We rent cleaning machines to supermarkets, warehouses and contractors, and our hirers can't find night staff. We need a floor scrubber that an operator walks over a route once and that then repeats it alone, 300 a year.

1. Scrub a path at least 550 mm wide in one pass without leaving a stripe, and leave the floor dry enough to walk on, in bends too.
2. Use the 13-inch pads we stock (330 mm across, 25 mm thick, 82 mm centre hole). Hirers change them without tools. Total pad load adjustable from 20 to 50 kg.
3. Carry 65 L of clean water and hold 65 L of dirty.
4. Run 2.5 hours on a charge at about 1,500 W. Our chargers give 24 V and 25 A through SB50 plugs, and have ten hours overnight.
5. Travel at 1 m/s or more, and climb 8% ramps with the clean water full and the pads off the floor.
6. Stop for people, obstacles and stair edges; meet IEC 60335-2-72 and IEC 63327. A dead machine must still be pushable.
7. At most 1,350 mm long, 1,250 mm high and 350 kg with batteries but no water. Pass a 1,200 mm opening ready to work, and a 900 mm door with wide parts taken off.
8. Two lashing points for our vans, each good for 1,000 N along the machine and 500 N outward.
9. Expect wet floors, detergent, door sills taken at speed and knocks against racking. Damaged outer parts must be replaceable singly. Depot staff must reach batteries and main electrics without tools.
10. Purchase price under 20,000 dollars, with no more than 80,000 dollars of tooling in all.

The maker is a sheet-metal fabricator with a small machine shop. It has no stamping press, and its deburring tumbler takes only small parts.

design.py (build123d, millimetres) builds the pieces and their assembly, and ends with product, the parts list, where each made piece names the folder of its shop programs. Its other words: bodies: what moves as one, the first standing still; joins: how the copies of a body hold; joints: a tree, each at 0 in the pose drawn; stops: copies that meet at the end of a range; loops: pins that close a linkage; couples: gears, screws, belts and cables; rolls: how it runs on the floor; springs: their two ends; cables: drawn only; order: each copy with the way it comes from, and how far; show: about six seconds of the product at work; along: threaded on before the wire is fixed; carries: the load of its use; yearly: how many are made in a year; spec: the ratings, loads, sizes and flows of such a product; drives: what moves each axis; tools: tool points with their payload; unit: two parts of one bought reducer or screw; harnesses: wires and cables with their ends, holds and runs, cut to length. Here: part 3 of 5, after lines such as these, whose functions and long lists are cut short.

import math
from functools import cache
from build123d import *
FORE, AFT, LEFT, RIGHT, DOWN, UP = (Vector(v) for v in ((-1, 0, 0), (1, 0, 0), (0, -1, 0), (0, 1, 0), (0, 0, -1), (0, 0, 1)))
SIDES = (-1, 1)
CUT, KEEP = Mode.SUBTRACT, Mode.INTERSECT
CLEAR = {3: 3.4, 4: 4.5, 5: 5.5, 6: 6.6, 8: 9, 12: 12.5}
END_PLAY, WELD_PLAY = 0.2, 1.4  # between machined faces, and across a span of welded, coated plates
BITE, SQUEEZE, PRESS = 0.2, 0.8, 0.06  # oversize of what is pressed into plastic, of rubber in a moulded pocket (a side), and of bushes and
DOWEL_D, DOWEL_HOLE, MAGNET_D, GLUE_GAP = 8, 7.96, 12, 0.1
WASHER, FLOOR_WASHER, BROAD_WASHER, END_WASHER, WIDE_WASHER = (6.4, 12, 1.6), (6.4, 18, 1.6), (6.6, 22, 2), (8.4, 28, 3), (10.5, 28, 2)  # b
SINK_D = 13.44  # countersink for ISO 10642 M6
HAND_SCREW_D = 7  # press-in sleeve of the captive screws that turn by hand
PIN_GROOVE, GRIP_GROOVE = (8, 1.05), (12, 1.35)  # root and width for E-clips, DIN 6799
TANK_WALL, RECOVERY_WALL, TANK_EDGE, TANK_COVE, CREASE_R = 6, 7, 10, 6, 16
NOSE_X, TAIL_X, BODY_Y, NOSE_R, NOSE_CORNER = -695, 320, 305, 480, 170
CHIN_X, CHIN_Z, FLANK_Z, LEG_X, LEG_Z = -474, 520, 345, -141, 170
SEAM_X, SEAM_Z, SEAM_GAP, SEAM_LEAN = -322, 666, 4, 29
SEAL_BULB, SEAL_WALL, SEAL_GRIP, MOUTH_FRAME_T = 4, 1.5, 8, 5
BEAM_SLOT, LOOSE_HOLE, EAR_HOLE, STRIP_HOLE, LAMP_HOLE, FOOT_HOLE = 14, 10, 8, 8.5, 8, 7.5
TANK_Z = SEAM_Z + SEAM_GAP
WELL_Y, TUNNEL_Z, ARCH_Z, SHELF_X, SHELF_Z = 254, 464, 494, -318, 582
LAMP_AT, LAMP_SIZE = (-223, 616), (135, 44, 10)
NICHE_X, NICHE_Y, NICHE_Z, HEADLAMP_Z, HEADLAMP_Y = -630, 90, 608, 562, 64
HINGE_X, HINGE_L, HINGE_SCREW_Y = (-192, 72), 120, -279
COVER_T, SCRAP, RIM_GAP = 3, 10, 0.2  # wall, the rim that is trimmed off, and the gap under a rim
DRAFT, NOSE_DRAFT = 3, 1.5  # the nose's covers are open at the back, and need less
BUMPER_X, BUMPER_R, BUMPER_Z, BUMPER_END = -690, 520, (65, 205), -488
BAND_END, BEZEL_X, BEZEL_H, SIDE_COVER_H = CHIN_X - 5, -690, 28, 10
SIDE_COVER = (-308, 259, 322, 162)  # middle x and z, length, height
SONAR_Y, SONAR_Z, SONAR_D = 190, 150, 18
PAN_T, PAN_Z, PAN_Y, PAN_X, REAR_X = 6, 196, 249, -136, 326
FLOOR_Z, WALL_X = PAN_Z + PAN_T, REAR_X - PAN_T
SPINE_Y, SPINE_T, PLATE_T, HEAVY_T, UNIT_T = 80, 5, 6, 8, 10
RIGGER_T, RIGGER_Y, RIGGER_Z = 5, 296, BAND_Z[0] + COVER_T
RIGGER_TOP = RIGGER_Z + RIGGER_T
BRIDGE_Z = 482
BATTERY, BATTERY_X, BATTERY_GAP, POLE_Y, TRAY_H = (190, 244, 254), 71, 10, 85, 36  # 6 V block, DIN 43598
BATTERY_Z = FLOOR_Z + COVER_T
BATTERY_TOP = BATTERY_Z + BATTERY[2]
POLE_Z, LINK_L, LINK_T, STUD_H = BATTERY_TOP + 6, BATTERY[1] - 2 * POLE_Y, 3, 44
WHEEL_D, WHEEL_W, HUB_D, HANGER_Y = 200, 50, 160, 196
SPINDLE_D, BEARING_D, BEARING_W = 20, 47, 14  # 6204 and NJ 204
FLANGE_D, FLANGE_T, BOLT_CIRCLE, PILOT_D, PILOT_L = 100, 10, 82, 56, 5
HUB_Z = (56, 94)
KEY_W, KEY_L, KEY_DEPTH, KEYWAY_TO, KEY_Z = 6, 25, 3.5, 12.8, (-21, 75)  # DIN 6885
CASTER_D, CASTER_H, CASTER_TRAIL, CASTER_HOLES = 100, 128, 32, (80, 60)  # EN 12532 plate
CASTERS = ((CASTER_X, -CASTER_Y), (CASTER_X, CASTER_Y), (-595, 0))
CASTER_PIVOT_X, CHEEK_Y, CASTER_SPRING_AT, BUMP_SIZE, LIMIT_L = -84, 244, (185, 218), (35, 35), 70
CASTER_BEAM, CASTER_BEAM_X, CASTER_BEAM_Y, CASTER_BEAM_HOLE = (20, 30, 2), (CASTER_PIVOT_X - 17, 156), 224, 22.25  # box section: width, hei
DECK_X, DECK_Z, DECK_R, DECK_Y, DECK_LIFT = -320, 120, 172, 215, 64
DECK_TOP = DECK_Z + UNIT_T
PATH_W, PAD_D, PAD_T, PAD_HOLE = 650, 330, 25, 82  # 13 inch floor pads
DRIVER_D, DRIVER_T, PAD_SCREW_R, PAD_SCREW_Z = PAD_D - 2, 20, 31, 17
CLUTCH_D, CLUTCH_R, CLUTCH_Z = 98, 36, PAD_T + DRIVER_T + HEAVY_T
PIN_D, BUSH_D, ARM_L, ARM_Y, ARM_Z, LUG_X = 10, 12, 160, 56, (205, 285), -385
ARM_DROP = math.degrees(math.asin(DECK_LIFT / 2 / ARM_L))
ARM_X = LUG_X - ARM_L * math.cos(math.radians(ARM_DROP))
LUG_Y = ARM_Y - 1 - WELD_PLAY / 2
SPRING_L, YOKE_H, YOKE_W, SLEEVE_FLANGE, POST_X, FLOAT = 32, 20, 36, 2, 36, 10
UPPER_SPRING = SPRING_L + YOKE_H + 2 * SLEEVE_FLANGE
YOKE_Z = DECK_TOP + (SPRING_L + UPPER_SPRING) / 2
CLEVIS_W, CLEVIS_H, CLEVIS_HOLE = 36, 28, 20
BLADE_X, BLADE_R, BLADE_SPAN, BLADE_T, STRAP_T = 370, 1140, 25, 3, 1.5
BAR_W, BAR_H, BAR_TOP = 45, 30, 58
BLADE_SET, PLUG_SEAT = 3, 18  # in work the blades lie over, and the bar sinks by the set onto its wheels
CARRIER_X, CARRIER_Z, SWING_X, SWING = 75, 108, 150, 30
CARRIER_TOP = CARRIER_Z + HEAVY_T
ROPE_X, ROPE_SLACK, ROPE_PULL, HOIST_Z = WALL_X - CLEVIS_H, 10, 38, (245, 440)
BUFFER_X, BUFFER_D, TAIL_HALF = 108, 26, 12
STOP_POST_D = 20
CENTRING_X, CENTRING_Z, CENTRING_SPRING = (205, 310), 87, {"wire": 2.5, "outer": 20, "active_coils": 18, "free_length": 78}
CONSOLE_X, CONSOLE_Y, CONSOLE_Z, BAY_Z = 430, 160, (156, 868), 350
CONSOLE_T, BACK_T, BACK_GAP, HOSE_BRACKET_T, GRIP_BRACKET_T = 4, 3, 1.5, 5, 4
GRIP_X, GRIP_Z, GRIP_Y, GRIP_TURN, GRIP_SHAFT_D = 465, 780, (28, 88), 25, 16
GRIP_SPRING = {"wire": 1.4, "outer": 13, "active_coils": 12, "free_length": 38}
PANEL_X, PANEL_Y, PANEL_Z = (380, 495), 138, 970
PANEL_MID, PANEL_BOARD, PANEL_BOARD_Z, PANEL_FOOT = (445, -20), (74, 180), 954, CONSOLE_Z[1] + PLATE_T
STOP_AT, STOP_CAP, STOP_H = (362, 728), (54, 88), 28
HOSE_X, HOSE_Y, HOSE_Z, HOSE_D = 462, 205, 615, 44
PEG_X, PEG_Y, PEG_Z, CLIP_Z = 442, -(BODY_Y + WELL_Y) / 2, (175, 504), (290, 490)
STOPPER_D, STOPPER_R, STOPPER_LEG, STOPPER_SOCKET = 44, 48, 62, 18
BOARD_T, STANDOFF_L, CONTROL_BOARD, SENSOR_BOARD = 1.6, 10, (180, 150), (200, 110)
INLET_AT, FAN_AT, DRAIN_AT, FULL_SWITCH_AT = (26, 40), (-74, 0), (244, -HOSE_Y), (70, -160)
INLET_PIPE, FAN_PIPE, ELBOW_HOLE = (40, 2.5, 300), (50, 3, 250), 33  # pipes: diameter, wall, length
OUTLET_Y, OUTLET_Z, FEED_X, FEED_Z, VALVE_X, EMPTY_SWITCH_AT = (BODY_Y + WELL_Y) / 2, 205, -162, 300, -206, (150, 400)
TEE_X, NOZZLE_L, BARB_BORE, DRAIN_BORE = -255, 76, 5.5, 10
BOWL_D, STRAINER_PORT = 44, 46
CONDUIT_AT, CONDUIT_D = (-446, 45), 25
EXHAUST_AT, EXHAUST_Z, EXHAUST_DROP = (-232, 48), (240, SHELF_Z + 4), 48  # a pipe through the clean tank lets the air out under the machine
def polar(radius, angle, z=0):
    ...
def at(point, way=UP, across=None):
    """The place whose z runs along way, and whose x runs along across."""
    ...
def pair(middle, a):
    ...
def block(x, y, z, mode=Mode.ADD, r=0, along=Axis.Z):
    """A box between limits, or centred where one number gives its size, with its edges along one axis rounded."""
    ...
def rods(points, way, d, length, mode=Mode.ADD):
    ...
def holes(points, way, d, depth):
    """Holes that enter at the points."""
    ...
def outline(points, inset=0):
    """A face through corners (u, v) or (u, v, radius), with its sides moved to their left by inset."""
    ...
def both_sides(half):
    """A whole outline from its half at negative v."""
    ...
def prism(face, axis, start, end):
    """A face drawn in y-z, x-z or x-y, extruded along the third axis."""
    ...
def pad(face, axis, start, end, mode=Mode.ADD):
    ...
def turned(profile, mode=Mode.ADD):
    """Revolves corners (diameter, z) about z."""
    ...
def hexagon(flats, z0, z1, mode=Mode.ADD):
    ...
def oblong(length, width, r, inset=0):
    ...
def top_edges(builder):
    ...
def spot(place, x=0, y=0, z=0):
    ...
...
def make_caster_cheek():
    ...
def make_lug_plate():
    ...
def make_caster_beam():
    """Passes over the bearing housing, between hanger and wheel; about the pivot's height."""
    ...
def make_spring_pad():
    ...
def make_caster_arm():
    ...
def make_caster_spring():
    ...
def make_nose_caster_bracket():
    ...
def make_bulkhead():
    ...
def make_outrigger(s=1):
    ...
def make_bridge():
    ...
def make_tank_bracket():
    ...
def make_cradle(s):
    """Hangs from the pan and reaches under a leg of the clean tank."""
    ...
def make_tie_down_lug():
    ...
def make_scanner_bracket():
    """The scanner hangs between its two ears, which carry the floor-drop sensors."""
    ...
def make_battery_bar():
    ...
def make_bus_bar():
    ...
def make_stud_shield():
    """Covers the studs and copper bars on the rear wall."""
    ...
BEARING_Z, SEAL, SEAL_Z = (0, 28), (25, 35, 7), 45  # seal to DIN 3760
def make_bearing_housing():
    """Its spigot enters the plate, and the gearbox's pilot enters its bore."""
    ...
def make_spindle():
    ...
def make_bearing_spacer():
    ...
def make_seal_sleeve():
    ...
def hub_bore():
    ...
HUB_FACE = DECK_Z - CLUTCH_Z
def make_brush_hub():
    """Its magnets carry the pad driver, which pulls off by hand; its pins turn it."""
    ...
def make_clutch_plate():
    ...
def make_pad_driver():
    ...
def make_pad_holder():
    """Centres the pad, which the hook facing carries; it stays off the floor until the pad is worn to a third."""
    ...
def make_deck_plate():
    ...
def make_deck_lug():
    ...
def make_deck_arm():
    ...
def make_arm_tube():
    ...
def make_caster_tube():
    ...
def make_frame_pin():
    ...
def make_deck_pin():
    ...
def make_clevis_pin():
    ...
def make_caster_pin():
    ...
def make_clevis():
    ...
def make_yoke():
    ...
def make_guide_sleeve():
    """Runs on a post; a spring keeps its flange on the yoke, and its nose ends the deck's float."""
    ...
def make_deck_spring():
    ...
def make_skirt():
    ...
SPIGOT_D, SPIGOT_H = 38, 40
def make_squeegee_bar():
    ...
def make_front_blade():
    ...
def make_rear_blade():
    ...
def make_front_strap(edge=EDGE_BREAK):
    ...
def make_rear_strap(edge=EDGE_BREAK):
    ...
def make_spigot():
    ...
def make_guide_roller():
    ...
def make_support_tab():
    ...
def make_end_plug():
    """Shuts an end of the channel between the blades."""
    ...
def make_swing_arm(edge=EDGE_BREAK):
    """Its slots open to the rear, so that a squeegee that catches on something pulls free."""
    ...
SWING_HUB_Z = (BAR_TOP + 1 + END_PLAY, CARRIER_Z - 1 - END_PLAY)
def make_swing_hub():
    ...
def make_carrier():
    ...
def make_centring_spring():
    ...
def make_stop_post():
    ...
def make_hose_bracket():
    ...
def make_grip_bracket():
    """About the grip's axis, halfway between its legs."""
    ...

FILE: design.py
GRIP_HEAD = (GRIP_Y[1] + 1 + END_PLAY, 98)
GRIP_CLIP = GRIP_Y[0] - 1 - END_PLAY
# The sensor's magnet sits in an aluminium holder, which keeps it off the steel of the shaft's end
GRIP_END, GRIP_MAGNET_D, GRIP_MAGNET_H, GRIP_AIR_GAP = 22, 10, 4, 1
GRIP_SOCKET_D, GRIP_SOCKET_L = 6, 7
GRIP_SOCKET_TIP = GRIP_SOCKET_L + 0.3 * GRIP_SOCKET_D
TOMMY_D, TOMMY_Z = 6, 200  # cross hole by which the bar is tightened


def make_grip_shaft():
    d, (z0, z1), (root, width) = GRIP_SHAFT_D - 0.06, GRIP_HEAD, GRIP_GROOVE
    with BuildPart() as p:
        turned([(0, GRIP_END + GRIP_SOCKET_TIP), (GRIP_SOCKET_D, GRIP_END + GRIP_SOCKET_L), (GRIP_SOCKET_D, GRIP_END), (d - 1, GRIP_END), (d, GRIP_END + 0.5),
                (d, GRIP_CLIP - width), (root, GRIP_CLIP - width), (root, GRIP_CLIP), (d, GRIP_CLIP), (d, z0), (22, z0), (22, z1 - 0.5), (21, z1),
                (10, z1), (10, z1 - 18), (8.5, z1 - 18), (8.5, z1 - 23), (0, z1 - 25.5)])
        holes([(-10, 0, GRIP_MID)], AFT, DOWEL_D, 20)
    return p.part


def make_grip_bar():
    z = GRIP_HEAD[1]
    with BuildPart() as p:
        turned([(0, z - 15), (8, z - 15), (10, z - 14), (10, z - 3), (7.7, z - 3), (7.7, z), (GRIP_SHAFT_D, z), (GRIP_SHAFT_D, 214), (GRIP_SHAFT_D - 2, 215), (0, 215)])
        holes([(-10, 0, TOMMY_Z)], AFT, TOMMY_D, 20)
    return p.part


def make_grip_spring():
    return pipe(GRIP_SPRING["outer"], GRIP_SPRING["wire"], GRIP_SPRING_L)


def board(size, screws):
    with BuildPart() as p:
        block(*size, (0, BOARD_T))
        holes(screws, UP, 3.2, BOARD_T)
    return p.part


def make_control_board():
    return board(CONTROL_BOARD, CONTROL_HOLES)


def make_sensor_board():
    return board(SENSOR_BOARD, SENSOR_HOLES)


def make_panel_board():
    return board(PANEL_BOARD, PANEL_HOLES)


# Standard parts

@cache
def screw(kind, d, length):
    with BuildPart() as p:
        shank = [(0, -length), (d - 1, -length), (d, 0.5 - length)]
        if kind == "cap":
            turned([*shank, (d, 0), (1.5 * d + 1, 0), (1.5 * d + 1, d, d / 10), (0, d)])
            hexagon(0.8 * d, d / 2, d, CUT)
        elif kind == "button":
            turned([*shank, (d, 0), (1.8 * d, 0), (1.8 * d, 0.55 * d, 0.45 * d), (0, 0.55 * d)])
            hexagon(0.6 * d, d / 5, d, CUT)
        elif kind == "sunk":
            turned([*shank, (d, -0.62 * d), (2.24 * d, 0), (0, 0)])
            hexagon(0.6 * d, -0.4 * d, 0, CUT)
        else:
            turned([*shank, (d, 0), (0, 0)])
            hexagon({5: 8, 8: 13}[d], 0, 0.68 * d)
    return p.part


@cache
def nut(d, flats, height):
    with BuildPart() as p:
        hexagon(flats, 0, 0.75 * height)
        rods([(0, 0)], UP, flats - 1, height)
        Hole(d / 2)
    return p.part


@cache
def ring(*profile):
    with BuildPart() as p:
        turned(profile)
    return p.part


def washer(bore, d, t):
    return ring((bore, 0), (d, 0), (d, t), (bore, t))


def bush(bore, flange, length):
    return ring((bore, -length), (bore + 2 + PRESS, -length), (bore + 2 + PRESS, 0), (flange, 0), (flange, 1), (bore, 1))


@cache
def shoulder_screw(d, length, thread, reach):
    """ISO 7379, standing on its shoulder."""
    with BuildPart() as p:
        turned([(0, -reach), (thread, -reach), (thread, 0), (d - 0.04, 0), (d - 0.04, length), (1.5 * d + 1, length), (1.5 * d + 1, length + 0.7 * d, 1), (0, length + 0.7 * d)])
        hexagon(d / 2, length + 2, length + d, CUT)
    return p.part


@cache
def e_clip(groove, d, t):
    with BuildPart() as p:
        add(washer(groove, d, t))
        block((0, d), 0.8 * groove, 10, CUT)
    return p.part


@cache
def pillar(d, flats, length, stud=0):
    with BuildPart() as p:
        hexagon(flats, 0, length)
        holes([(0, 0, length)], DOWN, d, 2.3 * d)
        rods([(0, 0)], DOWN if stud else UP, d, stud or 2.3 * d, Mode.ADD if stud else CUT)
    return p.part


def wing_nut():
    with BuildPart() as p:
        turned([(0, 0), (10, 0), (8, 6.5), (0, 6.5)])
        pad(outline([(-4.6, 2.3), (4.6, 2.3), (9.5, 6), (12.5, 11.5), (8.5, 13), (2.5, 6), (-2.5, 6), (-8.5, 13), (-12.5, 11.5), (-9.5, 6)]), "y", -1, 1)
        Hole(2.5)
    return p.part


def hand_screw():
    """Captive: undone, it draws back into its sleeve, which is pressed into the sheet."""
    d = HAND_SCREW_D + PRESS
    with BuildPart() as p:
        turned([(0, -8), (3, -8), (4, -7.5), (4, -BACK_T), (d, -BACK_T), (d, 0), (10, 0), (10, 5), (12, 5), (12, 12, 1), (0, 12)])
    return p.part


def star_knob():
    with BuildPart() as p:
        turned([(0, -20), (8, -20), (8, 0), (18, 0), (18, 12), (44, 14), (44, 25, 3), (0, 25)])
        rods([polar(25, a) for a in range(0, 360, 72)], UP, 16, 30, CUT)
    return p.part


def eye_bolt():
    with BuildPart() as p:
        turned([(0, -HEAVY_T), (6, -HEAVY_T), (6, 0), (14, 0), (10, 4), (0, 4)])
        add(Solid.make_torus(8, 2.5, Plane((0, 0, 12), z_dir=RIGHT)))
    return p.part


# Bought units
GEAR_THREADS = [b + DOWN * UNIT_T for b in UNIT_BOLTS + GEAR_SCREWS]


def gearbox():
    with BuildPart() as p:
        turned([(41, 0), (41, -5), (31, -5), (31, -46.8), (66, -46.8), (66, -52.2), (13, -52.2), (13, -66), (82, -66), (82, -22), (FLANGE_D, -22), (FLANGE_D, -UNIT_T), (PILOT_D, -UNIT_T),
                (PILOT_D, -PILOT_L - 0.5), (BEARING_D - 0.05, -PILOT_L - 0.5), (BEARING_D - 0.05, -0.5), (BEARING_D - 1, 0)])
        holes(GEAR_THREADS, DOWN, 6, 11)
    return p.part


def gear_output():
    """The planet carrier with its hollow, keyed shaft."""
    with BuildPart() as p:
        turned([(0, -44), (12.2, -44), (12.2, -52), (64, -52), (64, -47), (30.9, -47), (30.9, -6), (SPINDLE_D + 1, -6), (SPINDLE_D, -6.5), (SPINDLE_D, -40), (0, -40)])
        block((0, KEYWAY_TO), KEY_W, (-40, 0), CUT)
    return p.part


def motor(d, end, gland):
    with BuildPart() as p:
        turned([(12.1, end), (d, end, 4), (d, -66, 2), (12.1, -66), (12.1, -76), (0.6 * d, -76), (0.6 * d, end + 10), (12.1, end + 10)])
        rods([gland.position], -way_of(gland), 16, 12)
    return p.part


def rotor(d, end, tail):
    return ring((0, tail), (12, tail), (12, end + 12), (0.6 * d - 1, end + 12), (0.6 * d - 1, -78), (12, -78), (12, -44.2), (0, -44.2))


def brake():
    return ring((12.1, -164), (76, -164, 2), (76, -136), (12.1, -136))


def brake_lever():
    """Turns the brake's release cam; -y is up."""
    with BuildPart() as p:
        rods([(0, 0, -2)], UP, 64, 4)
        block(14, (0, -RELEASE_R - 7), 4, r=6)
        rods([(0, 0, -2)], UP, 50.2, 4, CUT)
        rods([(0, -RELEASE_R, -2)], UP, 4, 4, CUT)
    return p.part


def release_guide():
    return ring((8.1, -24), (22, -24), (22, 0), (28, 0), (28, 4), (8.1, 4))


def release_handle():
    with BuildPart() as p:
        turned([(0, -RELEASE_ROD), (14, -RELEASE_ROD), (14, -24 - RELEASE_PULL), (8, -24 - RELEASE_PULL), (8, 4), (16, 4), (14, 26), (0, 26)])
        block(56, 16, (22, 34), r=5, along=Axis.Y)
    return p.part


def actuator_case(length):
    """Hangs from its eye at the origin."""
    with BuildPart() as p:
        pad(Pos(0, -5) * oblong(22, 32, 11), "y", -14.8, 14.8)
        block((-20, CLEVIS_H), (-20, 58), (-72, -32), r=12)
        block(30, 29.6, (-34, -12))
        rods([(0, 0, -60)], DOWN, 32, length - 60)
        rods([(0, 38, -60)], DOWN, 38, 85)
        rods([(0, 0, -60)], DOWN, 20.1, length, CUT)
        holes([(0, -15)], RIGHT, PIN_D, 30)
    return p.part


def actuator_rod(length):
    with BuildPart() as p:
        rods([(0, 0)], UP, 20, length)
        rods([(0, -13.8)], RIGHT, 22, 27.6)
        holes([(0, -15)], RIGHT, PIN_D, 30)
    return p.part


def stay_tube():
    with BuildPart() as p:
        turned([(0, 0), (12, 0), (12, 32), (20, 34), (20, 60 + STAY_STROKE), (8.1, 60 + STAY_STROKE), (8.1, 50 + STAY_STROKE), (16, 50 + STAY_STROKE), (16, 40), (0, 40)])
        rods([(-14.8, 0)], AFT, 20, 29.6)
        holes([(-15, 0)], AFT, PIN_D, 30)
    return p.part


def stay_rod():
    with BuildPart() as p:
        turned([(0, 40), (15.9, 40), (15.9, 50), (8, 50), (8, STAY_L), (0, STAY_L)])
        rods([(-14.8, 0, STAY_L)], AFT, 20, 29.6)
        holes([(-15, 0, STAY_L)], AFT, PIN_D, 30)
    return p.part


def wheel_disc():
    """Smooth outside, and hollowed between boss and rim on its inner side."""
    z0, z1 = HUB_Z[0], HUB_Z[0] + WHEEL_W
    with BuildPart() as p:
        turned([*hub_bore(), (48, z0), (52, z1 - 14, 6), (HUB_D - 20, z1 - 14, 6), (HUB_D - 16, z0), (HUB_D, z0), (HUB_D, z1), (138, z1), (124, z1 - 4), (34, z1 - 4), (34, HUB_Z[1])])
        block((0, KEYWAY_TO), KEY_W, (z0, z1), CUT)
    return p.part


def wheel_tread():
    z0, z1 = HUB_Z[0], HUB_Z[0] + WHEEL_W
    return ring((HUB_D, z0), (WHEEL_D - 2, z0, 7), (WHEEL_D + 0.1, (z0 + z1) / 2, 60), (WHEEL_D - 2, z1, 7), (HUB_D, z1))


def caster_plate():
    with BuildPart() as p:
        block(84, 104, (CASTER_H - 3, CASTER_H), r=10)
        turned([(0, 108), (24, 108), (24, 112), (14, 112), (14, 119), (64, 119), (64, CASTER_H), (0, CASTER_H)])
        holes(CASTER_PLATE, DOWN, CLEAR[8], 3)
    return p.part


def caster_fork():
    with BuildPart() as p:
        pad(outline([(-22, 116), (-22, 96), (CASTER_TRAIL - 6, 37, 10), (CASTER_TRAIL + 16, 37, 10), (CASTER_TRAIL + 10, 90), (22, 116)]), "y", -22, 22)
        block(200, 36, (0, 112.2), CUT)
        rods([(0, 0, 112.2)], UP, 64, 6.7)
        rods([(0, 0, 100)], UP, 14.1, 30, CUT)
        rods([(CASTER_TRAIL, -26, CASTER_D / 2)], RIGHT, 12, 52)
    return p.part


def small_wheel(d, width, bore, hub):
    return ring(*both_sides([(bore, -hub / 2), (2.2 * bore, -hub / 2), (2.4 * bore, -width / 4), (0.7 * d, -width / 4), (0.74 * d, -width / 2), (d, -width / 2, width / 5)]))


FORK_TOP, STEM_L = SUPPORT_Z + 26, 25


def support_fork():
    """Two nuts on its stem set how far the blades lie over."""
    with BuildPart() as p:
        pad(outline([(-12, FORK_TOP), (-8, SUPPORT_Z - 8, 6), (8, SUPPORT_Z - 8, 6), (12, FORK_TOP)]), "y", -12, 12)
        block(40, 19, (0, FORK_TOP - 3), CUT)
        rods([(0, -14, SUPPORT_Z)], RIGHT, 6, 28)
        rods([(0, 0, FORK_TOP)], UP, 8, STEM_L)
    return p.part


def hinge_leaf(upper):
    with BuildPart() as p:
        block(HINGE_L, (0, 40), (-SEAM_GAP / 2, 0))
        rods([(-HINGE_L / 2, 0)], AFT, 10, HINGE_L)
        for x in ((-61, -30), (30, 61)) if upper else ((-30.2, 30.2),):
            block(x, 11, 11, CUT)
        holes([(-HINGE_L / 2, 0)], AFT, 5.2 if upper else 5, HINGE_L)
        with Locations(*HINGE_HOLES):
            CounterSinkHole(CLEAR[6] / 2, SINK_D / 2, counter_sink_angle=90)
    return p.part


def tank_rest():
    with BuildPart() as p:
        block(HINGE_L, 32, (0, SEAM_GAP), r=6)
        with Locations(pair((0, 0, 2), (42, 0))):
            CounterSinkHole(CLEAR[6] / 2, SINK_D / 2, counter_sink_angle=90)
    return p.part


def battery():
    with BuildPart() as p:
        block(*BATTERY[:2], (0, BATTERY[2]), r=10)
        chamfer(p.edges().group_by(Axis.Z)[0], 4)
        rods(pair((0, 0, BATTERY[2]), (0, POLE_Y)), UP, 22, POLE_Z - BATTERY_TOP)
        rods([(45, y, BATTERY[2]) for y in (-50, 0, 50)], UP, 26, 2)  # valves
        holes(pair((0, 0, POLE_Z - BATTERY_Z), (0, POLE_Y)), DOWN, 8, 18)
    return p.part


def flanged(kind, width, y=0):
    """The foot of a unit, with its two screw holes."""
    block(2 * SPANS[kind] + 14, (y - width / 2, y + width / 2), (0, FLANGE), r=4)
    holes(pair((0, y), (SPANS[kind], 0)), UP, CLEAR[4], FLANGE)


def power_unit(kind, size, studs, height=STUD_H):
    with BuildPart() as p:
        flanged(kind, 30)
        block(*size, (0, STUD_H - 6), r=5)
        rods(studs, UP, 18, height)
        holes([(*s, height) for s in studs], DOWN, 8, 18)
    return p.part


def isolator():
    with BuildPart() as p:
        add(power_unit("isolator", (74, 32), ISOLATOR_STUDS, STUD_H + LINK_T))
        rods([(0, 16, 20)], RIGHT, 28, 3)
        block(34, (19, 27), (16, 24), r=3, along=Axis.Y)
    return p.part


def main_fuse():
    """Links the two middle poles of the pack, so that it lies in every loop between the pack's ends."""
    with BuildPart() as p:
        add(make_bus_bar())
        block(34, 20, (-1, 10), r=3, along=Axis.X)
    return p.part


def pole_boot():
    """Grips the terminal bolt's head; the lead leaves along x."""
    with BuildPart() as p:
        pad(outline(both_sides([(-17, -17, 16), (LINK_L / 2 - 0.2, -17)])), "z", -4, 21)
        fillet([edge for edge in top_edges(p) if edge.center().X < LINK_L / 2 - 1], 4)
        pad(outline(both_sides([(-14.5, -14.5, 13.5), (LINK_L, -14.5)])), "z", -4, 18, CUT)
        rods([(0, 0, 3)], UP, 18, 16)
        hexagon(13 - 2 * BITE, 0, 6, CUT)
    return p.part


def finned_unit(kind, length, width, height):
    with BuildPart() as p:
        flanged(kind, width)
        block(length, width, (0, height), r=3)
        with Locations((0, 0, height)), GridLocations(10, 1, length // 10 - 1, 1):
            Box(5, width, 10, mode=CUT)
    return p.part


def safety_controller():
    with BuildPart() as p:
        flanged("safety", 30)
        block(90, 45, (0, 50), r=2)
        block(90, 24, (0, 64), r=2)
    return p.part


def charge_socket():
    with BuildPart() as p:
        flanged("socket", 28)
        block(41, 21, (-30, 8), r=2)
        block(36, 16, (-7, 8), CUT)
    return p.part


def socket_cap():
    with BuildPart() as p:
        block(45, 25, (FLANGE + 0.5, 11), r=4)
        block(41 - 2 * BITE, 21 - 2 * BITE, (0, 8), CUT, 2)
    return p.part


def strainer():
    """Its bowl hangs under the outrigger, behind the side cover; the knob under the bowl shuts the inlet."""
    z = FEED_Z - RIGGER_TOP
    with BuildPart() as p:
        flanged("strainer", 18, -18)
        turned([(0, -56), (20, -56, 2), (20, -48), (BOWL_D - 6, -48, 6), (BOWL_D - 4, -20), (BOWL_D, -20), (BOWL_D, 0), (0, 0)])
        block(52, 52, (0, z + 12), r=14)
        for way in (AFT, LEFT):
            rods([Vector(0, 0, z) + way * STRAINER_PORT], -way, 14, 24)
            holes([Vector(0, 0, z) + way * STRAINER_PORT], -way, BARB_BORE, 36)
        block(24, 24, (-44, z + 6), CUT, 6)  # chamber
    return p.part


def pump():
    """A barb for the 10 mm hose at its inlet, and a push-in port for the 6 mm tube at its outlet."""
    z = FEED_Z - RIGGER_TOP
    with BuildPart() as p:
        flanged("pump", 32)
        block(66, (-8, 26), (0, z + 26), r=6)
        rods([(-10, -8, z + 2)], LEFT, 42, 54)
        for port, d, bore in (((FEED_X - PUMP.position.X, 40, z), 14, BARB_BORE), ((VALVE_X - PUMP.position.X, 40, z + 8), 13, 4)):
            rods([port], LEFT, d, 20)
            holes([port], LEFT, bore, 28)
        block(56, (6, 16), (z - 4, z + 11), CUT)  # chamber
    return p.part


def valve():
    z = FEED_Z - RIGGER_TOP + 8
    with BuildPart() as p:
        flanged("valve", 20, -15)
        block(30, 26, (0, z + 10), r=3)
        block(26, 24, (z, z + 46), r=5)
        rods([(-26, 0, z)], AFT, 13, 52)
        holes([(-26, 0, z)], AFT, 4, 52)
    return p.part


def tank_fitting(*ports):
    """A spin-weld spud with hose barbs along the ways given."""
    z = LEG_X - FEED_X
    with BuildPart() as p:
        turned([(0, -TANK_WALL), (SPUD_D, -TANK_WALL), (SPUD_D, 0), (28, 0), (28, 4), (18, 4), (18, z + 9), (0, z + 9)])
        for way in ports:
            rods([(0, 0, z)], way, 14, 24)
        holes([(0, 0, -TANK_WALL)], UP, 10, TANK_WALL + z + 5)
        for way in ports:
            rods([(0, 0, z)], way, BARB_BORE, 24, CUT)
    return p.part


PORT_Z, PORT_L = 14, 20  # push-in fittings on the deck


def nozzle():
    with BuildPart() as p:
        turned([(0, -NOZZLE_L), (8, -NOZZLE_L), (8, -UNIT_T), (10, -UNIT_T), (10, 0), (16, 0), (16, PORT_Z + 8), (0, PORT_Z + 8)])
        rods([(0, 0, PORT_Z)], AFT, 13, PORT_L)
        holes([(0, 0, -NOZZLE_L)], UP, 5.5, NOZZLE_L + PORT_Z + 3)
        rods([(0, 0, PORT_Z)], AFT, 5, PORT_L, CUT)
    return p.part


def water_tee():
    with BuildPart() as p:
        turned([(0, -PLATE_T), (6, -PLATE_T), (6, 0), (15, 0), (15, PORT_Z + PORT_L), (0, PORT_Z + PORT_L)])
        rods([(0, -PORT_L, PORT_Z)], RIGHT, 13, 2 * PORT_L)
        holes([(0, -PORT_L, PORT_Z)], RIGHT, 5, 2 * PORT_L)
        rods([(0, 0, PORT_Z)], UP, 4.5, PORT_L, CUT)
    return p.part


def elbow_run(d, drop, reach, r, mode=Mode.ADD):
    """A round passage from the origin down, and on along x."""
    rods([(0, 0)], DOWN, d, drop - r, mode)
    revolve(Face(Wire.make_circle(d / 2, Plane((0, 0, r - drop)))), Axis((r, 0, r - drop), LEFT), 90, mode=mode)
    rods([(r, 0, -drop)], AFT, d, reach - r, mode)


ELBOW_DROP, ELBOW_REACH = TANK_Z - HOSE_Z, 52  # the drain's cuff lies ahead of the rear wall, so that it swings past console and stop button as the tank tilts


def hose_elbow():
    with BuildPart() as p:
        block(52, 2 * ELBOW_HOLE + 16, (-FLANGE - 1, 0), r=14)
        elbow_run(SPIGOT_D, ELBOW_DROP, ELBOW_REACH, 26)
        elbow_run(32, ELBOW_DROP, ELBOW_REACH, 26, CUT)
        holes(pair((0, 0), (0, ELBOW_HOLE)), DOWN, FOOT_HOLE, FLANGE + 1)
    return p.part


def hose_cuff():
    """On a spigot that ends at z = 0."""
    with BuildPart() as p:
        turned([(SPIGOT_D - BITE, -22), (HOSE_D + 2, -22, 1), (HOSE_D + 2, -16), (HOSE_D + 3.5, -16), (HOSE_D + 3.5, -7), (HOSE_D + 2, -7), (HOSE_D + 2, 0, 1), (SPIGOT_D - BITE, 0)])
        rods([(HOSE_D / 2 + 4, -10, -11.5)], RIGHT, 9, 20)  # the clamp's worm
    return p.part


def stopper_elbow():
    """A swept bend with rounded ends, whose socket opens upward at the origin."""
    with BuildPart() as p:
        elbow_run(STOPPER_D, STOPPER_LEG, STOPPER_LEG, STOPPER_R)
        fillet(p.faces().sort_by(Axis.X)[-1].edges(), 11)
        fillet(top_edges(p), 6)
        elbow_run(DRAIN_BORE, STOPPER_LEG, STOPPER_LEG, STOPPER_R, CUT)
        holes([(0, 0)], DOWN, CONDUIT_D - 0.6, STOPPER_SOCKET)
    return p.part


def hose_clip():
    z = HOSE_X - CONSOLE_X - HOSE_BRACKET_T
    with BuildPart() as p:
        rods([(0, -11, z)], RIGHT, HOSE_D + 7, 22)
        block(22, 22, (0, 10))
        rods([(0, 0)], DOWN, 5, HOSE_BRACKET_T)
        holes([(0, -11, z)], RIGHT, HOSE_D, 22)
        block(32, 30, (z, 80), CUT)
    return p.part


def suction_motor():
    with BuildPart() as p:
        turned([(44, 4), (145, 4, 6), (145, 80, 6), (92, 84), (92, 140), (70, 146), (70, 168, 5), (0, 168), (0, 70), (135, 70), (135, 12), (44, 12)])
        for ear in FAN_EARS:
            rods([ear], UP, 20, EAR_H)
            rods([ear * 0.87 + UP * 4], UP, 20, EAR_H - 4)
        rods([(0, -EXHAUST_AT[1], EXHAUST_DROP)], FORE, SPIGOT_D, 90)  # exhaust
        rods([(0, -EXHAUST_AT[1], EXHAUST_DROP)], FORE, 33, 90, CUT)
        holes(FAN_EARS, UP, EAR_HOLE, EAR_H)
    return p.part


def lid_seal():
    """Its channel grips the lid's rim, and its bulb, drawn squeezed, lies on the tank; z = 0 at the rim."""
    def band(outer, inner, *levels):
        skins = [Solid.make_loft([drafted(lid_plan, z, inset).outer_wire() for z in levels], True) for inset in (outer, inner)]
        return skins[0] - skins[1]

    with BuildPart() as p:
        add(band(-SEAL_WALL, COVER_T + SEAL_WALL, -SEAL_BULB, SEAL_GRIP))
        fillet(p.edges().group_by(Axis.Z)[0], 1.5)
        add(band(0.5, COVER_T - 0.5, 0, SEAL_GRIP + 1), mode=CUT)
    return p.part


def inlet_bend():
    with BuildPart() as p:
        for d, mode in ((BEND_D, Mode.ADD), (INLET_PIPE[0] - 1, CUT)):
            revolve(Face(Wire.make_circle(d / 2, Plane((0, 0, 5)))), Axis((0, -BEND_R, 5), AFT), 180, mode=mode)
            rods([(0, 0, 5), (0, -2 * BEND_R, 5)], DOWN, d, 40, mode)
    return p.part


def exhaust_elbow():
    """Its lip lies on the exhaust pipe at the origin, and lifts off it as the tank tilts."""
    drop, reach = TANK_Z - EXHAUST_DROP - EXHAUST_Z[1], FAN_AT[0] - 72 - EXHAUST_AT[0]
    with BuildPart() as p:
        elbow_run(HOSE_D, drop, reach, 26)
        rods([(0, 0)], DOWN, 58, 4)
        elbow_run(SPIGOT_D - 2 * SQUEEZE, drop, reach, 26, CUT)
    return p.part


def float_cage():
    """Sits on the fan pipe; the ball rises with the water and shuts its mouth."""
    with BuildPart() as p:
        pad(Pos(32, 0) * oblong(124, 60, 30), "z", -16, 30)
        rods([(64, 0)], DOWN, 60, 100)
        pad(Pos(32, 0) * oblong(116, 52, 26), "z", 3, 27, CUT)
        rods([(0, 0)], DOWN, FAN_PIPE[0] - BITE, 20, CUT)
        rods([(0, 0, 5), (64, 0, 5)], DOWN, 40, 20, CUT)
        rods([(64, 0, -10)], DOWN, 54, 87, CUT)
        with Locations((64, 0, -58)), PolarLocations(28, 10):
            Box(10, 8, 66, mode=CUT)
    return p.part


def level_switch(length):
    return ring((0, -length), (18, -length), (18, 30 - length), (8, 30 - length), (8, -8), (SWITCH_D + BITE, -8), (SWITCH_D + BITE, 0), (30, 0), (30, 4), (14, 4), (14, 12), (0, 12))


def nose_scanner():
    """Hangs head down from z = 0."""
    with BuildPart() as p:
        block(76, 76, (-48, 0), r=8)
        turned([(0, -102), (56, -102, 3), (70, -56), (70, -48), (0, -48)])
        holes(pair((0, 0), (0, 26)), DOWN, 5, 8)
    return p.part


def upper_scanner():
    with BuildPart() as p:
        block(48, 48, (0, 26), r=5)
        block((-23, -3), 88, (0, 3), r=5)
        turned([(0, 26), (44, 26), (36, 49, 4), (0, 49)])
        bores([UPPER_SCANNER.inverse() * seat * Pos(0, 0, 6) for seat in BROW_SCREWS], FOOT_HOLE, 3)
    return p.part


def eye_sonar():
    with BuildPart() as p:
        turned([(0, -14), (43, -14), (43, -7), (38, -7), (38, -8), (0, -8)])
        holes([polar(r, a, -8) for r, step in ((7, 60), (14, 30)) for a in range(0, 360, step)], DOWN, 4, 1)
    return p.part


def cliff_sensor():
    """Looks along x."""
    length, width, t = CLIFF_SIZE
    with BuildPart() as p:
        block(length, width, (0, t), r=2)
        holes(CLIFF_HOLES, UP, CLEAR[4], t)
        holes(pair((length / 2, 0, t / 2), (0, 5)), FORE, 8, 1)
    return p.part


def safety_edge():
    with BuildPart() as p:
        pad(bumper_plan(-10), "z", 0, 24)
        fillet([e for e in p.edges() if e.center().X < BUMPER_END + 30 and e.center().Z in (0, 24)], 6)
        loft([drafted(bumper_plan, z, 0, NOSE_DRAFT) for z in (-1, 25)], ruled=True, mode=CUT)
        block((BUMPER_END, 0), 800, 100, CUT)
    return p.part


def head_lamp():
    depth = NICHE_X - BEZEL_X - COVER_T
    with BuildPart() as p:
        block(2 * HEADLAMP_Y + 20, 50, (0, depth), r=10)
        pad(lamp_window(0.5), "z", depth, depth + 6)
        fillet(top_edges(p), 2.5)
        holes(pair((0, 0), (HEADLAMP_Y, 0)), UP, LAMP_HOLE, depth)
    return p.part


def turn_lamp():
    with BuildPart() as p:
        pad(oblong(*LAMP_SIZE, SQUEEZE), "z", -8, 0)
        fillet(top_edges(p), 3)
        pad(oblong(*LAMP_SIZE, 4), "z", -26, -8)
    return p.part


def lamp_grommet():
    with BuildPart() as p:
        pad(oblong(*LAMP_SIZE, -SQUEEZE), "z", -26, -8)
        pad(oblong(*LAMP_SIZE, 4 + BITE), "z", -26, -8, CUT)
    return p.part


def beacon():
    with BuildPart() as p:
        extrude(oblong(104, 50, 24), 40, taper=12)
        fillet(top_edges(p), 13)
        holes(BEACON_HOLES, UP, FOOT_HOLE, 40)
        rods([point + UP * BEACON_FOOT for point in BEACON_HOLES], UP, 13, 40, CUT)
    return p.part


def angle_sensor():
    recess = GRIP_Y[0] - GRIP_END + GRIP_MAGNET_H + GRIP_AIR_GAP
    with BuildPart() as p:
        pad(oblong(50, 20, 10), "z", -3, 0)
        rods([(0, 0)], DOWN, 31, recess + 8)
        rods([(0, 0)], DOWN, 26, recess, CUT)
        holes(GRIP_SENSOR_HOLES, DOWN, CLEAR[3], 3)
    return p.part


def grip_magnet():
    with BuildPart() as p:
        rods([(0, 0)], DOWN, GRIP_MAGNET_D, GRIP_MAGNET_H)
        rods([(0, 0)], UP, GRIP_SOCKET_D - GLUE_GAP, GRIP_SOCKET_L - 1)
    return p.part


def stop_button():
    """An upright oval cap, which a palm strikes."""
    with BuildPart() as p:
        with BuildSketch(Plane.XY.offset(14)):
            Ellipse(STOP_CAP[0] / 2, STOP_CAP[1] / 2)
        extrude(amount=STOP_H - 14)
        fillet(top_edges(p), 11)
        turned([(0, -42), (22, -42), (22, 0), (30, 0), (30, 8), (20, 8), (20, 16), (0, 16)])
    return p.part


def selector():
    with BuildPart() as p:
        turned([(0, -45), (22, -45), (22, 0), (30, 0), (28, 4), (0, 4)])
        block(26, 7, (4, 12), r=3)
    return p.part


def display():
    with BuildPart() as p:
        pad(display_window(-3), "z", -4, 0)
        pad(display_window(0.3), "z", 0, 2.5)
    return p.part


@cache
def tie_mount(stud):
    with BuildPart() as p:
        block(18, 18, (0, 1), r=2)
        block(12, 6, (0, SADDLE_H))
        block(6, 10, (1, 2.8), CUT)
        if stud:
            rods([(0, 0)], DOWN, 6, 10)
    return p.part


DECK_ACTUATOR, HOIST = Pos(DECK_X, 0, BRIDGE_Z - CLEVIS_H), Pos(ROPE_X, 0, HOIST_Z[1])
STOPPER = at((PEG_X - STOPPER_LEG, PEG_Y, PEG_Z[1]), FORE, DOWN)
CUFFS = [*(at(spot(elbow, ELBOW_REACH, 0, -ELBOW_DROP), AFT, DOWN) for elbow in ELBOWS), at((BLADE_X, 0, BAR_TOP + SPIGOT_H), UP, AFT)]
TURN_LAMPS = [at((LAMP_AT[0], s * (BODY_Y - 5), LAMP_AT[1]), RIGHT * s, AFT) for s in SIDES]
FLOAT_CAGE = Pos(*FAN_AT, TANK_Z + FAN_PIPE[2]) * Rot(0, 0, 95)
PANEL_TOP = PANEL_Z - COVER_T
PLUG_SEATS = [seat * FLIP for seat in raised(GUIDES, PLUG_SEAT - BAR_TOP)]
PAD_SEATS, BEZEL_SEATS = [seat * FLIP for seat in raised(within(PADS, PAD_SCREWS), PAD_SCREW_Z)], raised(HEADLAMP_SCREWS, NICHE_X - BEZEL_X)

if __name__ == "__main__":
    spine, hanger, tank_bracket, lug, clevis = make_spine(), make_hanger(), make_tank_bracket(), make_tie_down_lug(), make_clevis()
    housing, spindle, sleeve, wheel_hub, tyre = make_bearing_housing(), make_spindle(), make_seal_sleeve(), wheel_disc(), wheel_tread()
    brush_hub, pad_driver, pad_holder, skirt = make_brush_hub(), make_pad_driver(), make_pad_holder(), make_skirt()
    deck_lug, deck_arm, arm_tube, guide_sleeve, deck_spring = make_deck_lug(), make_deck_arm(), make_arm_tube(), make_guide_sleeve(), make_deck_spring()
    frame_pin, deck_pin, clevis_pin, guide_roller, support_tab = make_frame_pin(), make_deck_pin(), make_clevis_pin(), make_guide_roller(), make_support_tab()
    grip_bracket, grip_shaft, grip_bar, grip_spring = make_grip_bracket(), make_grip_shaft(), make_grip_bar(), make_grip_spring()
    cheek, spring_pad, caster_arm, caster_tube, caster_pin = make_caster_cheek(), make_spring_pad(), make_caster_arm(), make_caster_tube(), make_caster_pin()

    caster_spring, clutch_plate, stop_post, end_plug, tank_beam = make_caster_spring(), make_clutch_plate(), make_stop_post(), make_end_plug(), make_tank_beam()
    side_cover, oval_insert, bus_bar, hose_bracket = make_side_cover(), make_oval_insert(), make_bus_bar(), make_hose_bracket()
    gears, output, cell, wings, key = gearbox(), gear_output(), battery(), wing_nut(), prism(oblong(KEY_W, KEY_L, KEY_W / 2), "x", 0, KEY_W)
    grommet = ring((21, -10), (GROMMET_D + 2 * BITE, -10), (GROMMET_D + 2 * BITE, 0), (32, 0), (32, 2), (21, 2, 1.5))
    rivet = ring((0, -8.4), (7, -8.4, 2), (7, -6), (4, -6), (4, 0), (7, 0), (7, 2.4, 2), (0, 2.4))
    lever = ring((0, -3), (DOWEL_D, -3), (DOWEL_D, -1), (5, -1), (5, 1), (DOWEL_D, 1), (DOWEL_D, 19), (DOWEL_D + PRESS, 21), (DOWEL_D + PRESS, 37), (0, 37))
    standoff = washer(3, 4.2, STANDOFF_L)
    assembly = Compound(children=[
        Pos() * make_pan(),  # Pan-1
        *[Pos(0, s * (SPINE_Y + SPINE_T / 2)) * spine for s in SIDES],  # Spine
        *[Pos(0, s * (HANGER_Y - UNIT_T / 2)) * hanger for s in SIDES],  # Hanger
        Pos() * make_cross_beam(),  # Cross beam-1
        *[Pos(CASTER_PIVOT_X, s * (CHEEK_Y - PLATE_T / 2)) * cheek for s in SIDES],  # Caster cheek
        *[seat * make_lug_plate() for seat in LUGS],  # Lug plate
        *[seat * spring_pad for seat in SPRING_PADS],  # Spring pad
        Pos() * make_nose_caster_bracket(),  # Nose caster bracket-1
        Pos() * make_bulkhead(),  # Bulkhead-1
        Pos() * make_outrigger(-1),  # Left outrigger-1
        Pos() * make_outrigger(1),  # Right outrigger-1
        Pos(DECK_X, 0, BRIDGE_Z) * make_bridge(),  # Bridge-1
        *[at((WALL_X, s * PAN_Y, CUSHIONS[0].position.Z), UP * s, AFT) * tank_bracket for s in SIDES],  # Tank bracket
        Pos() * make_cradle(-1),  # Left cradle-1
        Pos() * make_cradle(1),  # Right cradle-1
        *[seat * lug for seat in LUGS],  # Tie down lug
        *[seat * screw("sunk", 6, 16) for seat in raised(within(LUGS, LUG_HOLES), LUG_T)],  # Lug bolt
        *[seat * grommet for seat in all_of(GROMMETS)],  # Grommet
        *[seat * tie_mount(False) for seat in all_of(TIE_MOUNTS)],  # Tie mount
        *[seat * tie_mount(True) for seat in TANK_MOUNTS],  # Stud mount

        *[seat * housing for seat in UNITS],  # Bearing housing
        *[seat * washer(29, BEARING_D, BEARING_W) for seat in raised(UNITS, BEARING_Z[0])],  # Outer ring
        *[seat * washer(SPINDLE_D, 28.6, BEARING_W) for seat in raised(UNITS, BEARING_Z[0])],  # Inner ring
        *[seat * ring((BEARING_D, 0), (BEARING_D, BEARING_W), (26.9, BEARING_W), (26.9, 3), (30.1, 3), (30.1, 0)) for seat in raised(UNITS, BEARING_Z[1])],  # Roller ring
        *[seat * ring((SPINDLE_D, 0), (29.7, 0), (29.7, 2.6), (26.5, 2.6), (26.5, BEARING_W), (SPINDLE_D, BEARING_W)) for seat in raised(UNITS, BEARING_Z[1])],  # Ribbed ring
        *[seat * washer(SEAL[0], SEAL[1] + BITE, SEAL[2]) for seat in raised(UNITS, SEAL_Z)],  # Lip seal
        *[seat * spindle for seat in UNITS],  # Spindle
        *[seat * make_bearing_spacer() for seat in UNITS],  # Bearing spacer
        *[seat * sleeve for seat in UNITS],  # Seal sleeve
        *[seat * Pos(SPINDLE_D / 2 - KEY_DEPTH, 0, z) * key for seat in UNITS for z in KEY_Z],  # Key
        *[seat * screw("cap", 6, 30) for seat in raised(within(UNITS, UNIT_BOLTS), FLANGE_T)],  # Flange bolt
        *[seat * screw("cap", 6, 20) for seat in within(UNITS, GEAR_SCREWS)],  # Gearbox screw
        *[seat * washer(*END_WASHER) for seat in raised(UNITS, HUB_Z[1]) + PLUG_SEATS],  # End washer
        *[seat * screw("hex", 8, 20) for seat in raised(UNITS, HUB_Z[1] + END_WASHER[2])],  # End bolt
        *[seat * gears for seat in WHEELS],  # Drive gearbox
        *[seat * output for seat in WHEELS],  # Drive output
        *[seat * motor(90, -136, DRIVE_GLAND) for seat in DRIVE_MOTORS],  # Drive motor
        *[seat * rotor(90, -136, -176) for seat in WHEELS],  # Drive rotor
        *[seat * brake() for seat in WHEELS],  # Brake
        *[seat * brake_lever() for seat in BRAKE_LEVERS],  # Brake lever
        *[seat * ring((0, -184), (50, -184, 3), (50, -164), (12.1, -164), (12.1, -178), (0, -178)) for seat in WHEELS],  # Encoder
        *[seat * wheel_hub for seat in WHEELS],  # Wheel hub
        *[seat * tyre for seat in WHEELS],  # Tyre
        *[at((0, 0, CASTER_H + HEAVY_T / 2), UP * s, AFT) * caster_arm for s in SIDES],  # Caster arm
        *[Pos(0, s * CASTER_BEAM_Y, CASTER_PIVOT_Z) * make_caster_beam() for s in SIDES],  # Caster beam
        *[seat * caster_tube for seat in places(CASTER_PIVOTS, RIGHT)],  # Caster tube
        *[seat * caster_pin for seat in CASTER_PINS],  # Caster pin
        *[seat * caster_spring for seat in SPRING_PADS],  # Caster spring
        *[seat * washer(WIDE_WASHER[0], *BUMP_SIZE) for seat in SPRING_PADS],  # Bump rubber
        *[seat * washer(*WIDE_WASHER) for seat in raised(SPRING_PADS, LIMIT_L - WIDE_WASHER[2])],  # Limit washer
        *[seat * shoulder_screw(10, LIMIT_L, 8, 13) for seat in SPRING_PADS],  # Limit screw
        *[Pos(c) * caster_plate() for c in CASTERS],  # Caster plate
        *[Pos(c) * caster_fork() for c in CASTERS],  # Caster fork
        *[at((x + CASTER_TRAIL, y, CASTER_D / 2), RIGHT) * small_wheel(CASTER_D, 30, 12.1, 35.6) for x, y in CASTERS],  # Caster wheel
        *[seat * screw("cap", 8, 12) for seat in raised(CASTER_BOLTS, 3)],  # Caster bolt

        Pos() * make_deck_plate(),  # Deck plate-1
        *[Pos(LUG_X, s * (LUG_Y - PLATE_T / 2)) * deck_lug for s in SIDES],  # Deck lug
        DECK_HOOD * make_deck_hood(),  # Deck hood-1
        *[seat * washer(*BROAD_WASHER) for seat in raised(HOOD_SCREWS, COVER_T)],  # Hood washer
        *[seat * screw("button", 6, 12) for seat in raised(HOOD_SCREWS, COVER_T + BROAD_WASHER[2])],  # Hood screw
        *[seat * skirt for seat in SKIRTS],  # Skirt
        *[half * seat * rivet for half in SKIRTS for seat in raised(SKIRT_RIVETS, -0.6)],  # Skirt rivet
        *[seat * gears for seat in BRUSHES],  # Brush gearbox
        *[seat * output for seat in BRUSHES],  # Brush output
        *[seat * motor(104, -236, BRUSH_GLAND) for seat in BRUSHES],  # Brush motor
        *[seat * rotor(104, -236, -234) for seat in BRUSHES],  # Brush rotor
        *[seat * brush_hub for seat in BRUSHES],  # Brush hub
        *[seat * round_bar(DOWEL_D, 18) for seat in raised(within(BRUSHES, DRIVE_PINS), HUB_Z[0])],  # Drive pin
        *[seat * round_bar(MAGNET_D, 10) for seat in raised(within(BRUSHES, CLUTCH_MAGNETS), HUB_FACE - 10)],  # Hub magnet
        *[seat * clutch_plate for seat in raised(PADS, CLUTCH_Z)],  # Clutch plate
        *[seat * washer(160, DRIVER_D, 1.5) for seat in raised(PADS, PAD_T - 1.5)],  # Hook facing
        *[seat * pad_driver for seat in raised(PADS, PAD_T)],  # Pad driver
        *[seat * washer(PAD_HOLE, PAD_D, PAD_T) for seat in PADS],  # Floor pad
        *[seat * pad_holder for seat in PADS],  # Pad holder
        *[seat * washer(*WASHER) for seat in BEZEL_SEATS + STRIP_SEATS],  # Washer
        *[seat * screw("sunk", 6, 35) for seat in PAD_SEATS],  # Pad screw
        *[seat * nozzle() for seat in NOZZLES],  # Nozzle
        Pos(TEE_X, 0, DECK_TOP) * water_tee(),  # Water tee-1
        *[seat * arm_tube for seat in places(PIVOTS, RIGHT)],  # Arm tube
        *[Pos(ARM_X, s * (ARM_Y + PLATE_T / 2), z) * Rot(0, ARM_DROP, 0) * deck_arm for z in ARM_Z for s in SIDES],  # Deck arm
        *[seat * bush(PIN_D, 18, PLATE_T) for seat in BUSHES],  # Pivot bush
        *[seat * frame_pin for seat in FRAME_PINS],  # Frame pin
        *[seat * deck_pin for seat in DECK_PINS],  # Deck pin
        *[seat * clevis_pin for seat in CLEVIS_PINS],  # Clevis pin
        *[seat * e_clip(8, 16, 1) for seat in PIN_CLIPS],  # Pin clip
        *[seat * clevis for seat in CLEVISES],  # Clevis
        *[seat * screw("button", 6, 10) for seat in raised(CLEVIS_SCREWS[:4], 3)],  # Clevis screw
        *[seat * screw("button", 6, 12) for seat in raised(CLEVIS_SCREWS[4:], 3)],  # Stay screw
        DECK_ACTUATOR * actuator_case(185),  # Deck actuator-1
        Pos(DECK_X, 0, YOKE_Z) * actuator_rod(140),  # Deck actuator rod-1
        Pos(DECK_X, 0, YOKE_Z) * make_yoke(),  # Yoke-1
        *[at((post.position.X, 0, YOKE_Z + s * YOKE_H / 2), UP * s) * guide_sleeve for s in SIDES for post in POSTS],  # Guide sleeve
        *[seat * deck_spring for z in (0, UPPER_SPRING) for seat in raised(POSTS, z)],  # Deck spring
        *[seat * washer(*WIDE_WASHER) for seat in raised(POSTS, UPPER_SPRING + SPRING_L)],  # Post washer
        *[seat * shoulder_screw(10, 90, 8, 13) for seat in POSTS],  # Spring post

        Pos() * make_carrier(),  # Carrier-1
        Pos(ROPE_X, 0, CARRIER_TOP) * eye_bolt(),  # Eye bolt-1
        *[seat * stop_post for seat in raised(BUFFERS, -HEAVY_T)],  # Stop post
        *[seat * washer(STOP_POST_D - 2 * BITE, BUFFER_D, 20) for seat in raised(BUFFERS, CARRIER_Z - BAR_TOP - 20)],  # Swing buffer
        HOIST * actuator_case(142),  # Squeegee actuator-1
        Pos(ROPE_X, 0, HOIST_Z[0]) * actuator_rod(90),  # Squeegee actuator rod-1
        at((SWING_X, 0, CARRIER_Z), DOWN) * shoulder_screw(16, 50, 12, 18),  # Swing pivot-1
        Pos(SWING_X, 0, CARRIER_TOP) * nut(12, 18, 11),  # Pivot nut-1
        Pos() * make_swing_arm(),  # Swing arm-1
        Pos(SWING_X, 0) * make_swing_hub(),  # Swing hub-1
        *[at((SWING_X, 0, z), UP * s) * bush(16, 24, 8) for s, z in zip(SIDES, SWING_HUB_Z)],  # Swing bush
        *[at((x, 0, CENTRING_Z), UP * s) * lever for s, x in zip(SIDES, CENTRING_X)],  # Spring pin
        at((CENTRING_X[0], 0, CENTRING_Z), AFT) * make_centring_spring(),  # Centring spring-1
        SQUEEGEE * make_squeegee_bar(),  # Squeegee bar-1
        SQUEEGEE * make_front_blade(),  # Front blade-1
        SQUEEGEE * make_rear_blade(),  # Rear blade-1
        SQUEEGEE * make_front_strap(),  # Front strap-1
        SQUEEGEE * make_rear_strap(),  # Rear strap-1
        *[seat * screw("hex", 5, 65) for seat in BLADE_SEATS],  # Blade bolt
        *[seat * FLIP * wings for seat in raised(BLADE_SEATS, -2 * BLADE_CLAMP)],  # Wing nut
        Pos(BLADE_X, 0, BAR_TOP - BAR_H) * make_spigot(),  # Spigot-1
        *[seat * star_knob() for seat in raised(KNOBS, HEAVY_T)],  # Star knob
        *[seat * end_plug for seat in raised(GUIDES, -BAR_TOP)],  # End plug
        *[seat * screw("cap", 8, 25) for seat in raised(PLUG_SEATS, END_WASHER[2])],  # Plug screw
        *[seat * guide_roller for seat in GUIDES],  # Guide roller
        *[seat * shoulder_screw(10, 40, 8, 13) for seat in GUIDES],  # Roller screw
        *[seat * support_tab for seat in SUPPORTS],  # Support tab
        *[seat * screw("button", 6, 16) for seat in raised(within(SUPPORTS, SUPPORT_HOLES), 4)],  # Tab screw
        *[seat * Pos(SUPPORT_X, 0, -BAR_TOP) * support_fork() for seat in SUPPORTS],  # Support fork
        *[seat * at((SUPPORT_X, 0, SUPPORT_Z - BAR_TOP), RIGHT) * small_wheel(SUPPORT_D, 17, 6.1, 18.6) for seat in SUPPORTS],  # Support wheel
        *[seat * Pos(SUPPORT_X, 0, 4) * nut(8, 13, 9.2) for seat in SUPPORTS],  # Support nut
        *[seat * Pos(SUPPORT_X, 0) * FLIP * nut(8, 13, 4) for seat in SUPPORTS],  # Setting nut

        Pos() * make_clean_tank(),  # Clean tank-1
        *[seat * insert(INSERT_L) for seat in CLEAN_INSERTS + RECOVERY_INSERTS],  # Insert
        *[seat * insert(RIM_INSERT_L) for seat in RIM_INSERTS],  # Rim insert
        *[seat * washer(CLEAR[6], 26, CUSHION_T) for seat in CUSHIONS],  # Tank cushion
        *[seat * washer(*BROAD_WASHER) for seat in TANK_SEATS],  # Tank washer
        *[seat * screw("cap", 6, 20) for seat in raised(TANK_SEATS[:4], BROAD_WASHER[2])],  # Tank bolt
        *[seat * screw("cap", 6, 25) for seat in raised(TANK_SEATS[4:], BROAD_WASHER[2])],  # Cushion bolt
        Pos(*EXHAUST_AT, EXHAUST_Z[0]) * make_exhaust_pipe(),  # Exhaust pipe-1
        *[seat * tank_fitting(AFT) for seat in SIGHT_ELBOWS],  # Sight elbow
        Pos(*CONDUIT_AT, TUNNEL_Z) * make_conduit(),  # Conduit-1
        OUTLETS[0] * tank_fitting(AFT),  # Outlet elbow-1
        OUTLETS[1] * tank_fitting(AFT, RIGHT),  # Outlet tee-1
        DRAIN_SPUD * ring((DRAIN_BORE, -TANK_WALL), (SPUD_D, -TANK_WALL), (SPUD_D, 0), (28, 0), (28, 4), (14, 4), (14, 24), (DRAIN_BORE, 24)),  # Drain spud-1
        DRAIN_PEG * Pos(0, 0, -TANK_WALL) * make_drain_peg(),  # Drain peg-1
        STOPPER * stopper_elbow(),  # Stopper elbow-1
        FILLER * ring((58, -TANK_WALL), (FILLER_D, -TANK_WALL), (FILLER_D, 0), (72, 0), (72, 2), (FILLER_D, 2), (FILLER_D, 14), (58, 14)),  # Filler neck-1
        FILLER * ring((FILLER_D, 3), (72, 3), (71, 17, 2), (0, 17), (0, 14), (FILLER_D, 14)),  # Filler cap-1
        LEVEL_SWITCHES[0] * level_switch(42),  # Empty switch-1
        STRAINER * strainer(),  # Strainer-1
        PUMP * pump(),  # Pump-1
        VALVE * valve(),  # Valve-1
        *[seat * screw("cap", 4, 10) for seat in raised(WATER_SCREWS + POWER_SCREWS, FLANGE) + PANEL_BOLTS],  # Unit screw
        *[seat * turn_lamp() for seat in TURN_LAMPS],  # Turn lamp
        *[seat * lamp_grommet() for seat in TURN_LAMPS],  # Lamp grommet
        *[seat * oval_insert for seat in SONARS[2:]],  # Oval insert
        *[seat * ring((0, -22), (SONAR_D + BITE, -22), (SONAR_D + BITE, 0), (22, 0), (21, 2), (15, 2), (15, 1), (0, 1)) for seat in SONARS],  # Sonar
        HEADLAMP * head_lamp(),  # Head lamp-1
        at((BEZEL_X + BEZEL_H, 0, HEADLAMP_Z), FORE, LEFT) * make_lamp_bezel(),  # Lamp bezel-1
        *[seat * screw("button", 6, 70) for seat in raised(BEZEL_SEATS, WASHER[2])],  # Lamp screw
        SENSOR_CARRIER * make_sensor_carrier(),  # Sensor carrier-1
        *[eye * eye_sonar() for eye in EYES],  # Eye sonar
        UPPER_SCANNER * upper_scanner(),  # Upper scanner-1
        *[seat * screw("button", 6, 16) for seat in raised(BROW_SCREWS, 6)],  # Brow screw
        *[seat * FLIP * round_bar(MAGNET_D, HOOD_MAGNET_T) for seat in HOOD_MAGNETS],  # Hood magnet
        *[seat * round_bar(MAGNET_D + 2, KEEPER_T) for seat in HOOD_MAGNETS],  # Keeper
        BROW * make_sensor_hood(),  # Sensor hood-1
        Pos() * make_scanner_bracket(),  # Scanner bracket-1
        SCANNER * nose_scanner(),  # Nose scanner-1
        *[seat * screw("button", 5, 8) for seat in raised(SCANNER_SCREWS + SCANNER_BRACKET_SCREWS, 3)],  # Scanner screw
        *[seat * cliff_sensor() for seat in CLIFFS],  # Cliff sensor
        *[seat * screw("button", 4, 20) for seat in raised(CLIFF_SCREWS, CLIFF_SIZE[2])],  # Cliff screw
        SENSOR_PCB * make_sensor_board(),  # Sensor board-1
        CONTROL_PCB * make_control_board(),  # Control board-1
        *[seat * standoff for seat in raised(BOARD_SEATS, -STANDOFF_L)],  # Standoff
        *[seat * screw("button", 3, 6) for seat in raised(BOARD_SEATS, BOARD_T)],  # Board screw
        NOSE_COVER * make_nose_cover(),  # Nose cover-1
        BUMPER * make_bumper(),  # Bumper-1
        BUMPER * safety_edge(),  # Safety edge-1
        *[at((SIDE_COVER[0], s * (RIGGER_Y + COVER_T - SIDE_COVER_H), SIDE_COVER[1]), RIGHT * s, FORE * s) * side_cover for s in SIDES],  # Side cover
        *[seat * screw("button", 5, 8) for seat in BUMPER_SCREWS + raised(CHIN_SCREWS + SIDE_SCREWS, COVER_T)],  # Cover screw
        *[seat * screw("button", 5, 12) for seat in raised(POST_SCREWS, 2 * COVER_T)],  # Post screw

        Pos(BATTERY_X, 0, FLOOR_Z + TRAY_H) * FLIP * make_battery_tray(),  # Battery tray-1
        *[seat * cell for seat in BATTERIES],  # Battery
        Pos(BATTERY_X, 0, BATTERY_TOP) * make_battery_bar(),  # Battery bar-1
        *[Pos(rod + UP * (BATTERY_TOP + 16)) * ring((0, -290), (8, -290), (8, 0), (0, 0)) for rod in TIE_RODS],  # Tie rod
        *[at(rod + UP * z, way) * nut(8, 13, 9.2) for z, way in ((BATTERY_TOP + 5, UP), (PAN_Z, DOWN)) for rod in TIE_RODS],  # Tie rod nut
        *[seat * bus_bar for seat in LINKS[:3]],  # Bus bar
        LINKS[3] * main_fuse(),  # Main fuse-1
        *[seat * screw("hex", 8, 16) for seat in TERMINAL_BOLTS],  # Terminal bolt
        *[seat * pole_boot() for seat in BOOTS],  # Pole boot
        *[seat * pillar(4, 8, SHIELD_H, PAN_T) for seat in SHIELD_POSTS],  # Shield pillar
        Pos() * make_stud_shield(),  # Stud shield-1
        *[seat * hand_screw() for seat in raised(SHIELD_POSTS, SHIELD_H + COVER_T) + COVER_SCREWS],  # Hand screw
        ISOLATOR * isolator(),  # Isolator-1
        CONTACTOR * power_unit("contactor", (66, 54), CONTACTOR_STUDS),  # Contactor-1
        DISTRIBUTOR * power_unit("distributor", (190, 66), DISTRIBUTOR_STUDS),  # Distributor-1
        *[seat * finned_unit("driver", 120, 100, 36) for seat in DRIVERS],  # Motor driver

        Pos() * make_recovery_tank(),  # Recovery tank-1
        *[seat * hinge_leaf(False) for seat in HINGES],  # Lower leaf
        *[seat * Rot(0, 180, 0) * hinge_leaf(True) for seat in HINGES],  # Upper leaf

        *[seat * at((-HINGE_L / 2, 0), AFT) * round_bar(5 + PRESS, HINGE_L) for seat in HINGES],  # Hinge pin
        *[seat * tank_rest() for seat in RESTS],  # Tank rest
        *[seat * screw("sunk", 6, 12) for seat in [*HINGE_SCREWS, *raised(REST_SCREWS, 2), *(s * FLIP for s in HINGE_SCREWS)]],  # Hinge screw
        STAY * stay_tube(),  # Stay tube-1
        STAY * stay_rod(),  # Stay rod-1
        Pos(*INLET_AT, TANK_Z) * make_inlet_pipe(),  # Inlet pipe-1
        Pos(*INLET_AT, TANK_Z + INLET_PIPE[2]) * make_debris_basket(),  # Debris basket-1
        Pos(*INLET_AT, TANK_Z + INLET_PIPE[2]) * inlet_bend(),  # Inlet bend-1
        Pos(*FAN_AT, TANK_Z) * make_fan_pipe(),  # Fan pipe-1
        FLOAT_CAGE * float_cage(),  # Float cage-1
        FLOAT_CAGE * Pos(64, 0, -73) * Solid.make_sphere(24),  # Float ball-1
        FAN * make_fan_gasket(),  # Fan gasket-1
        FAN * suction_motor(),  # Suction motor-1
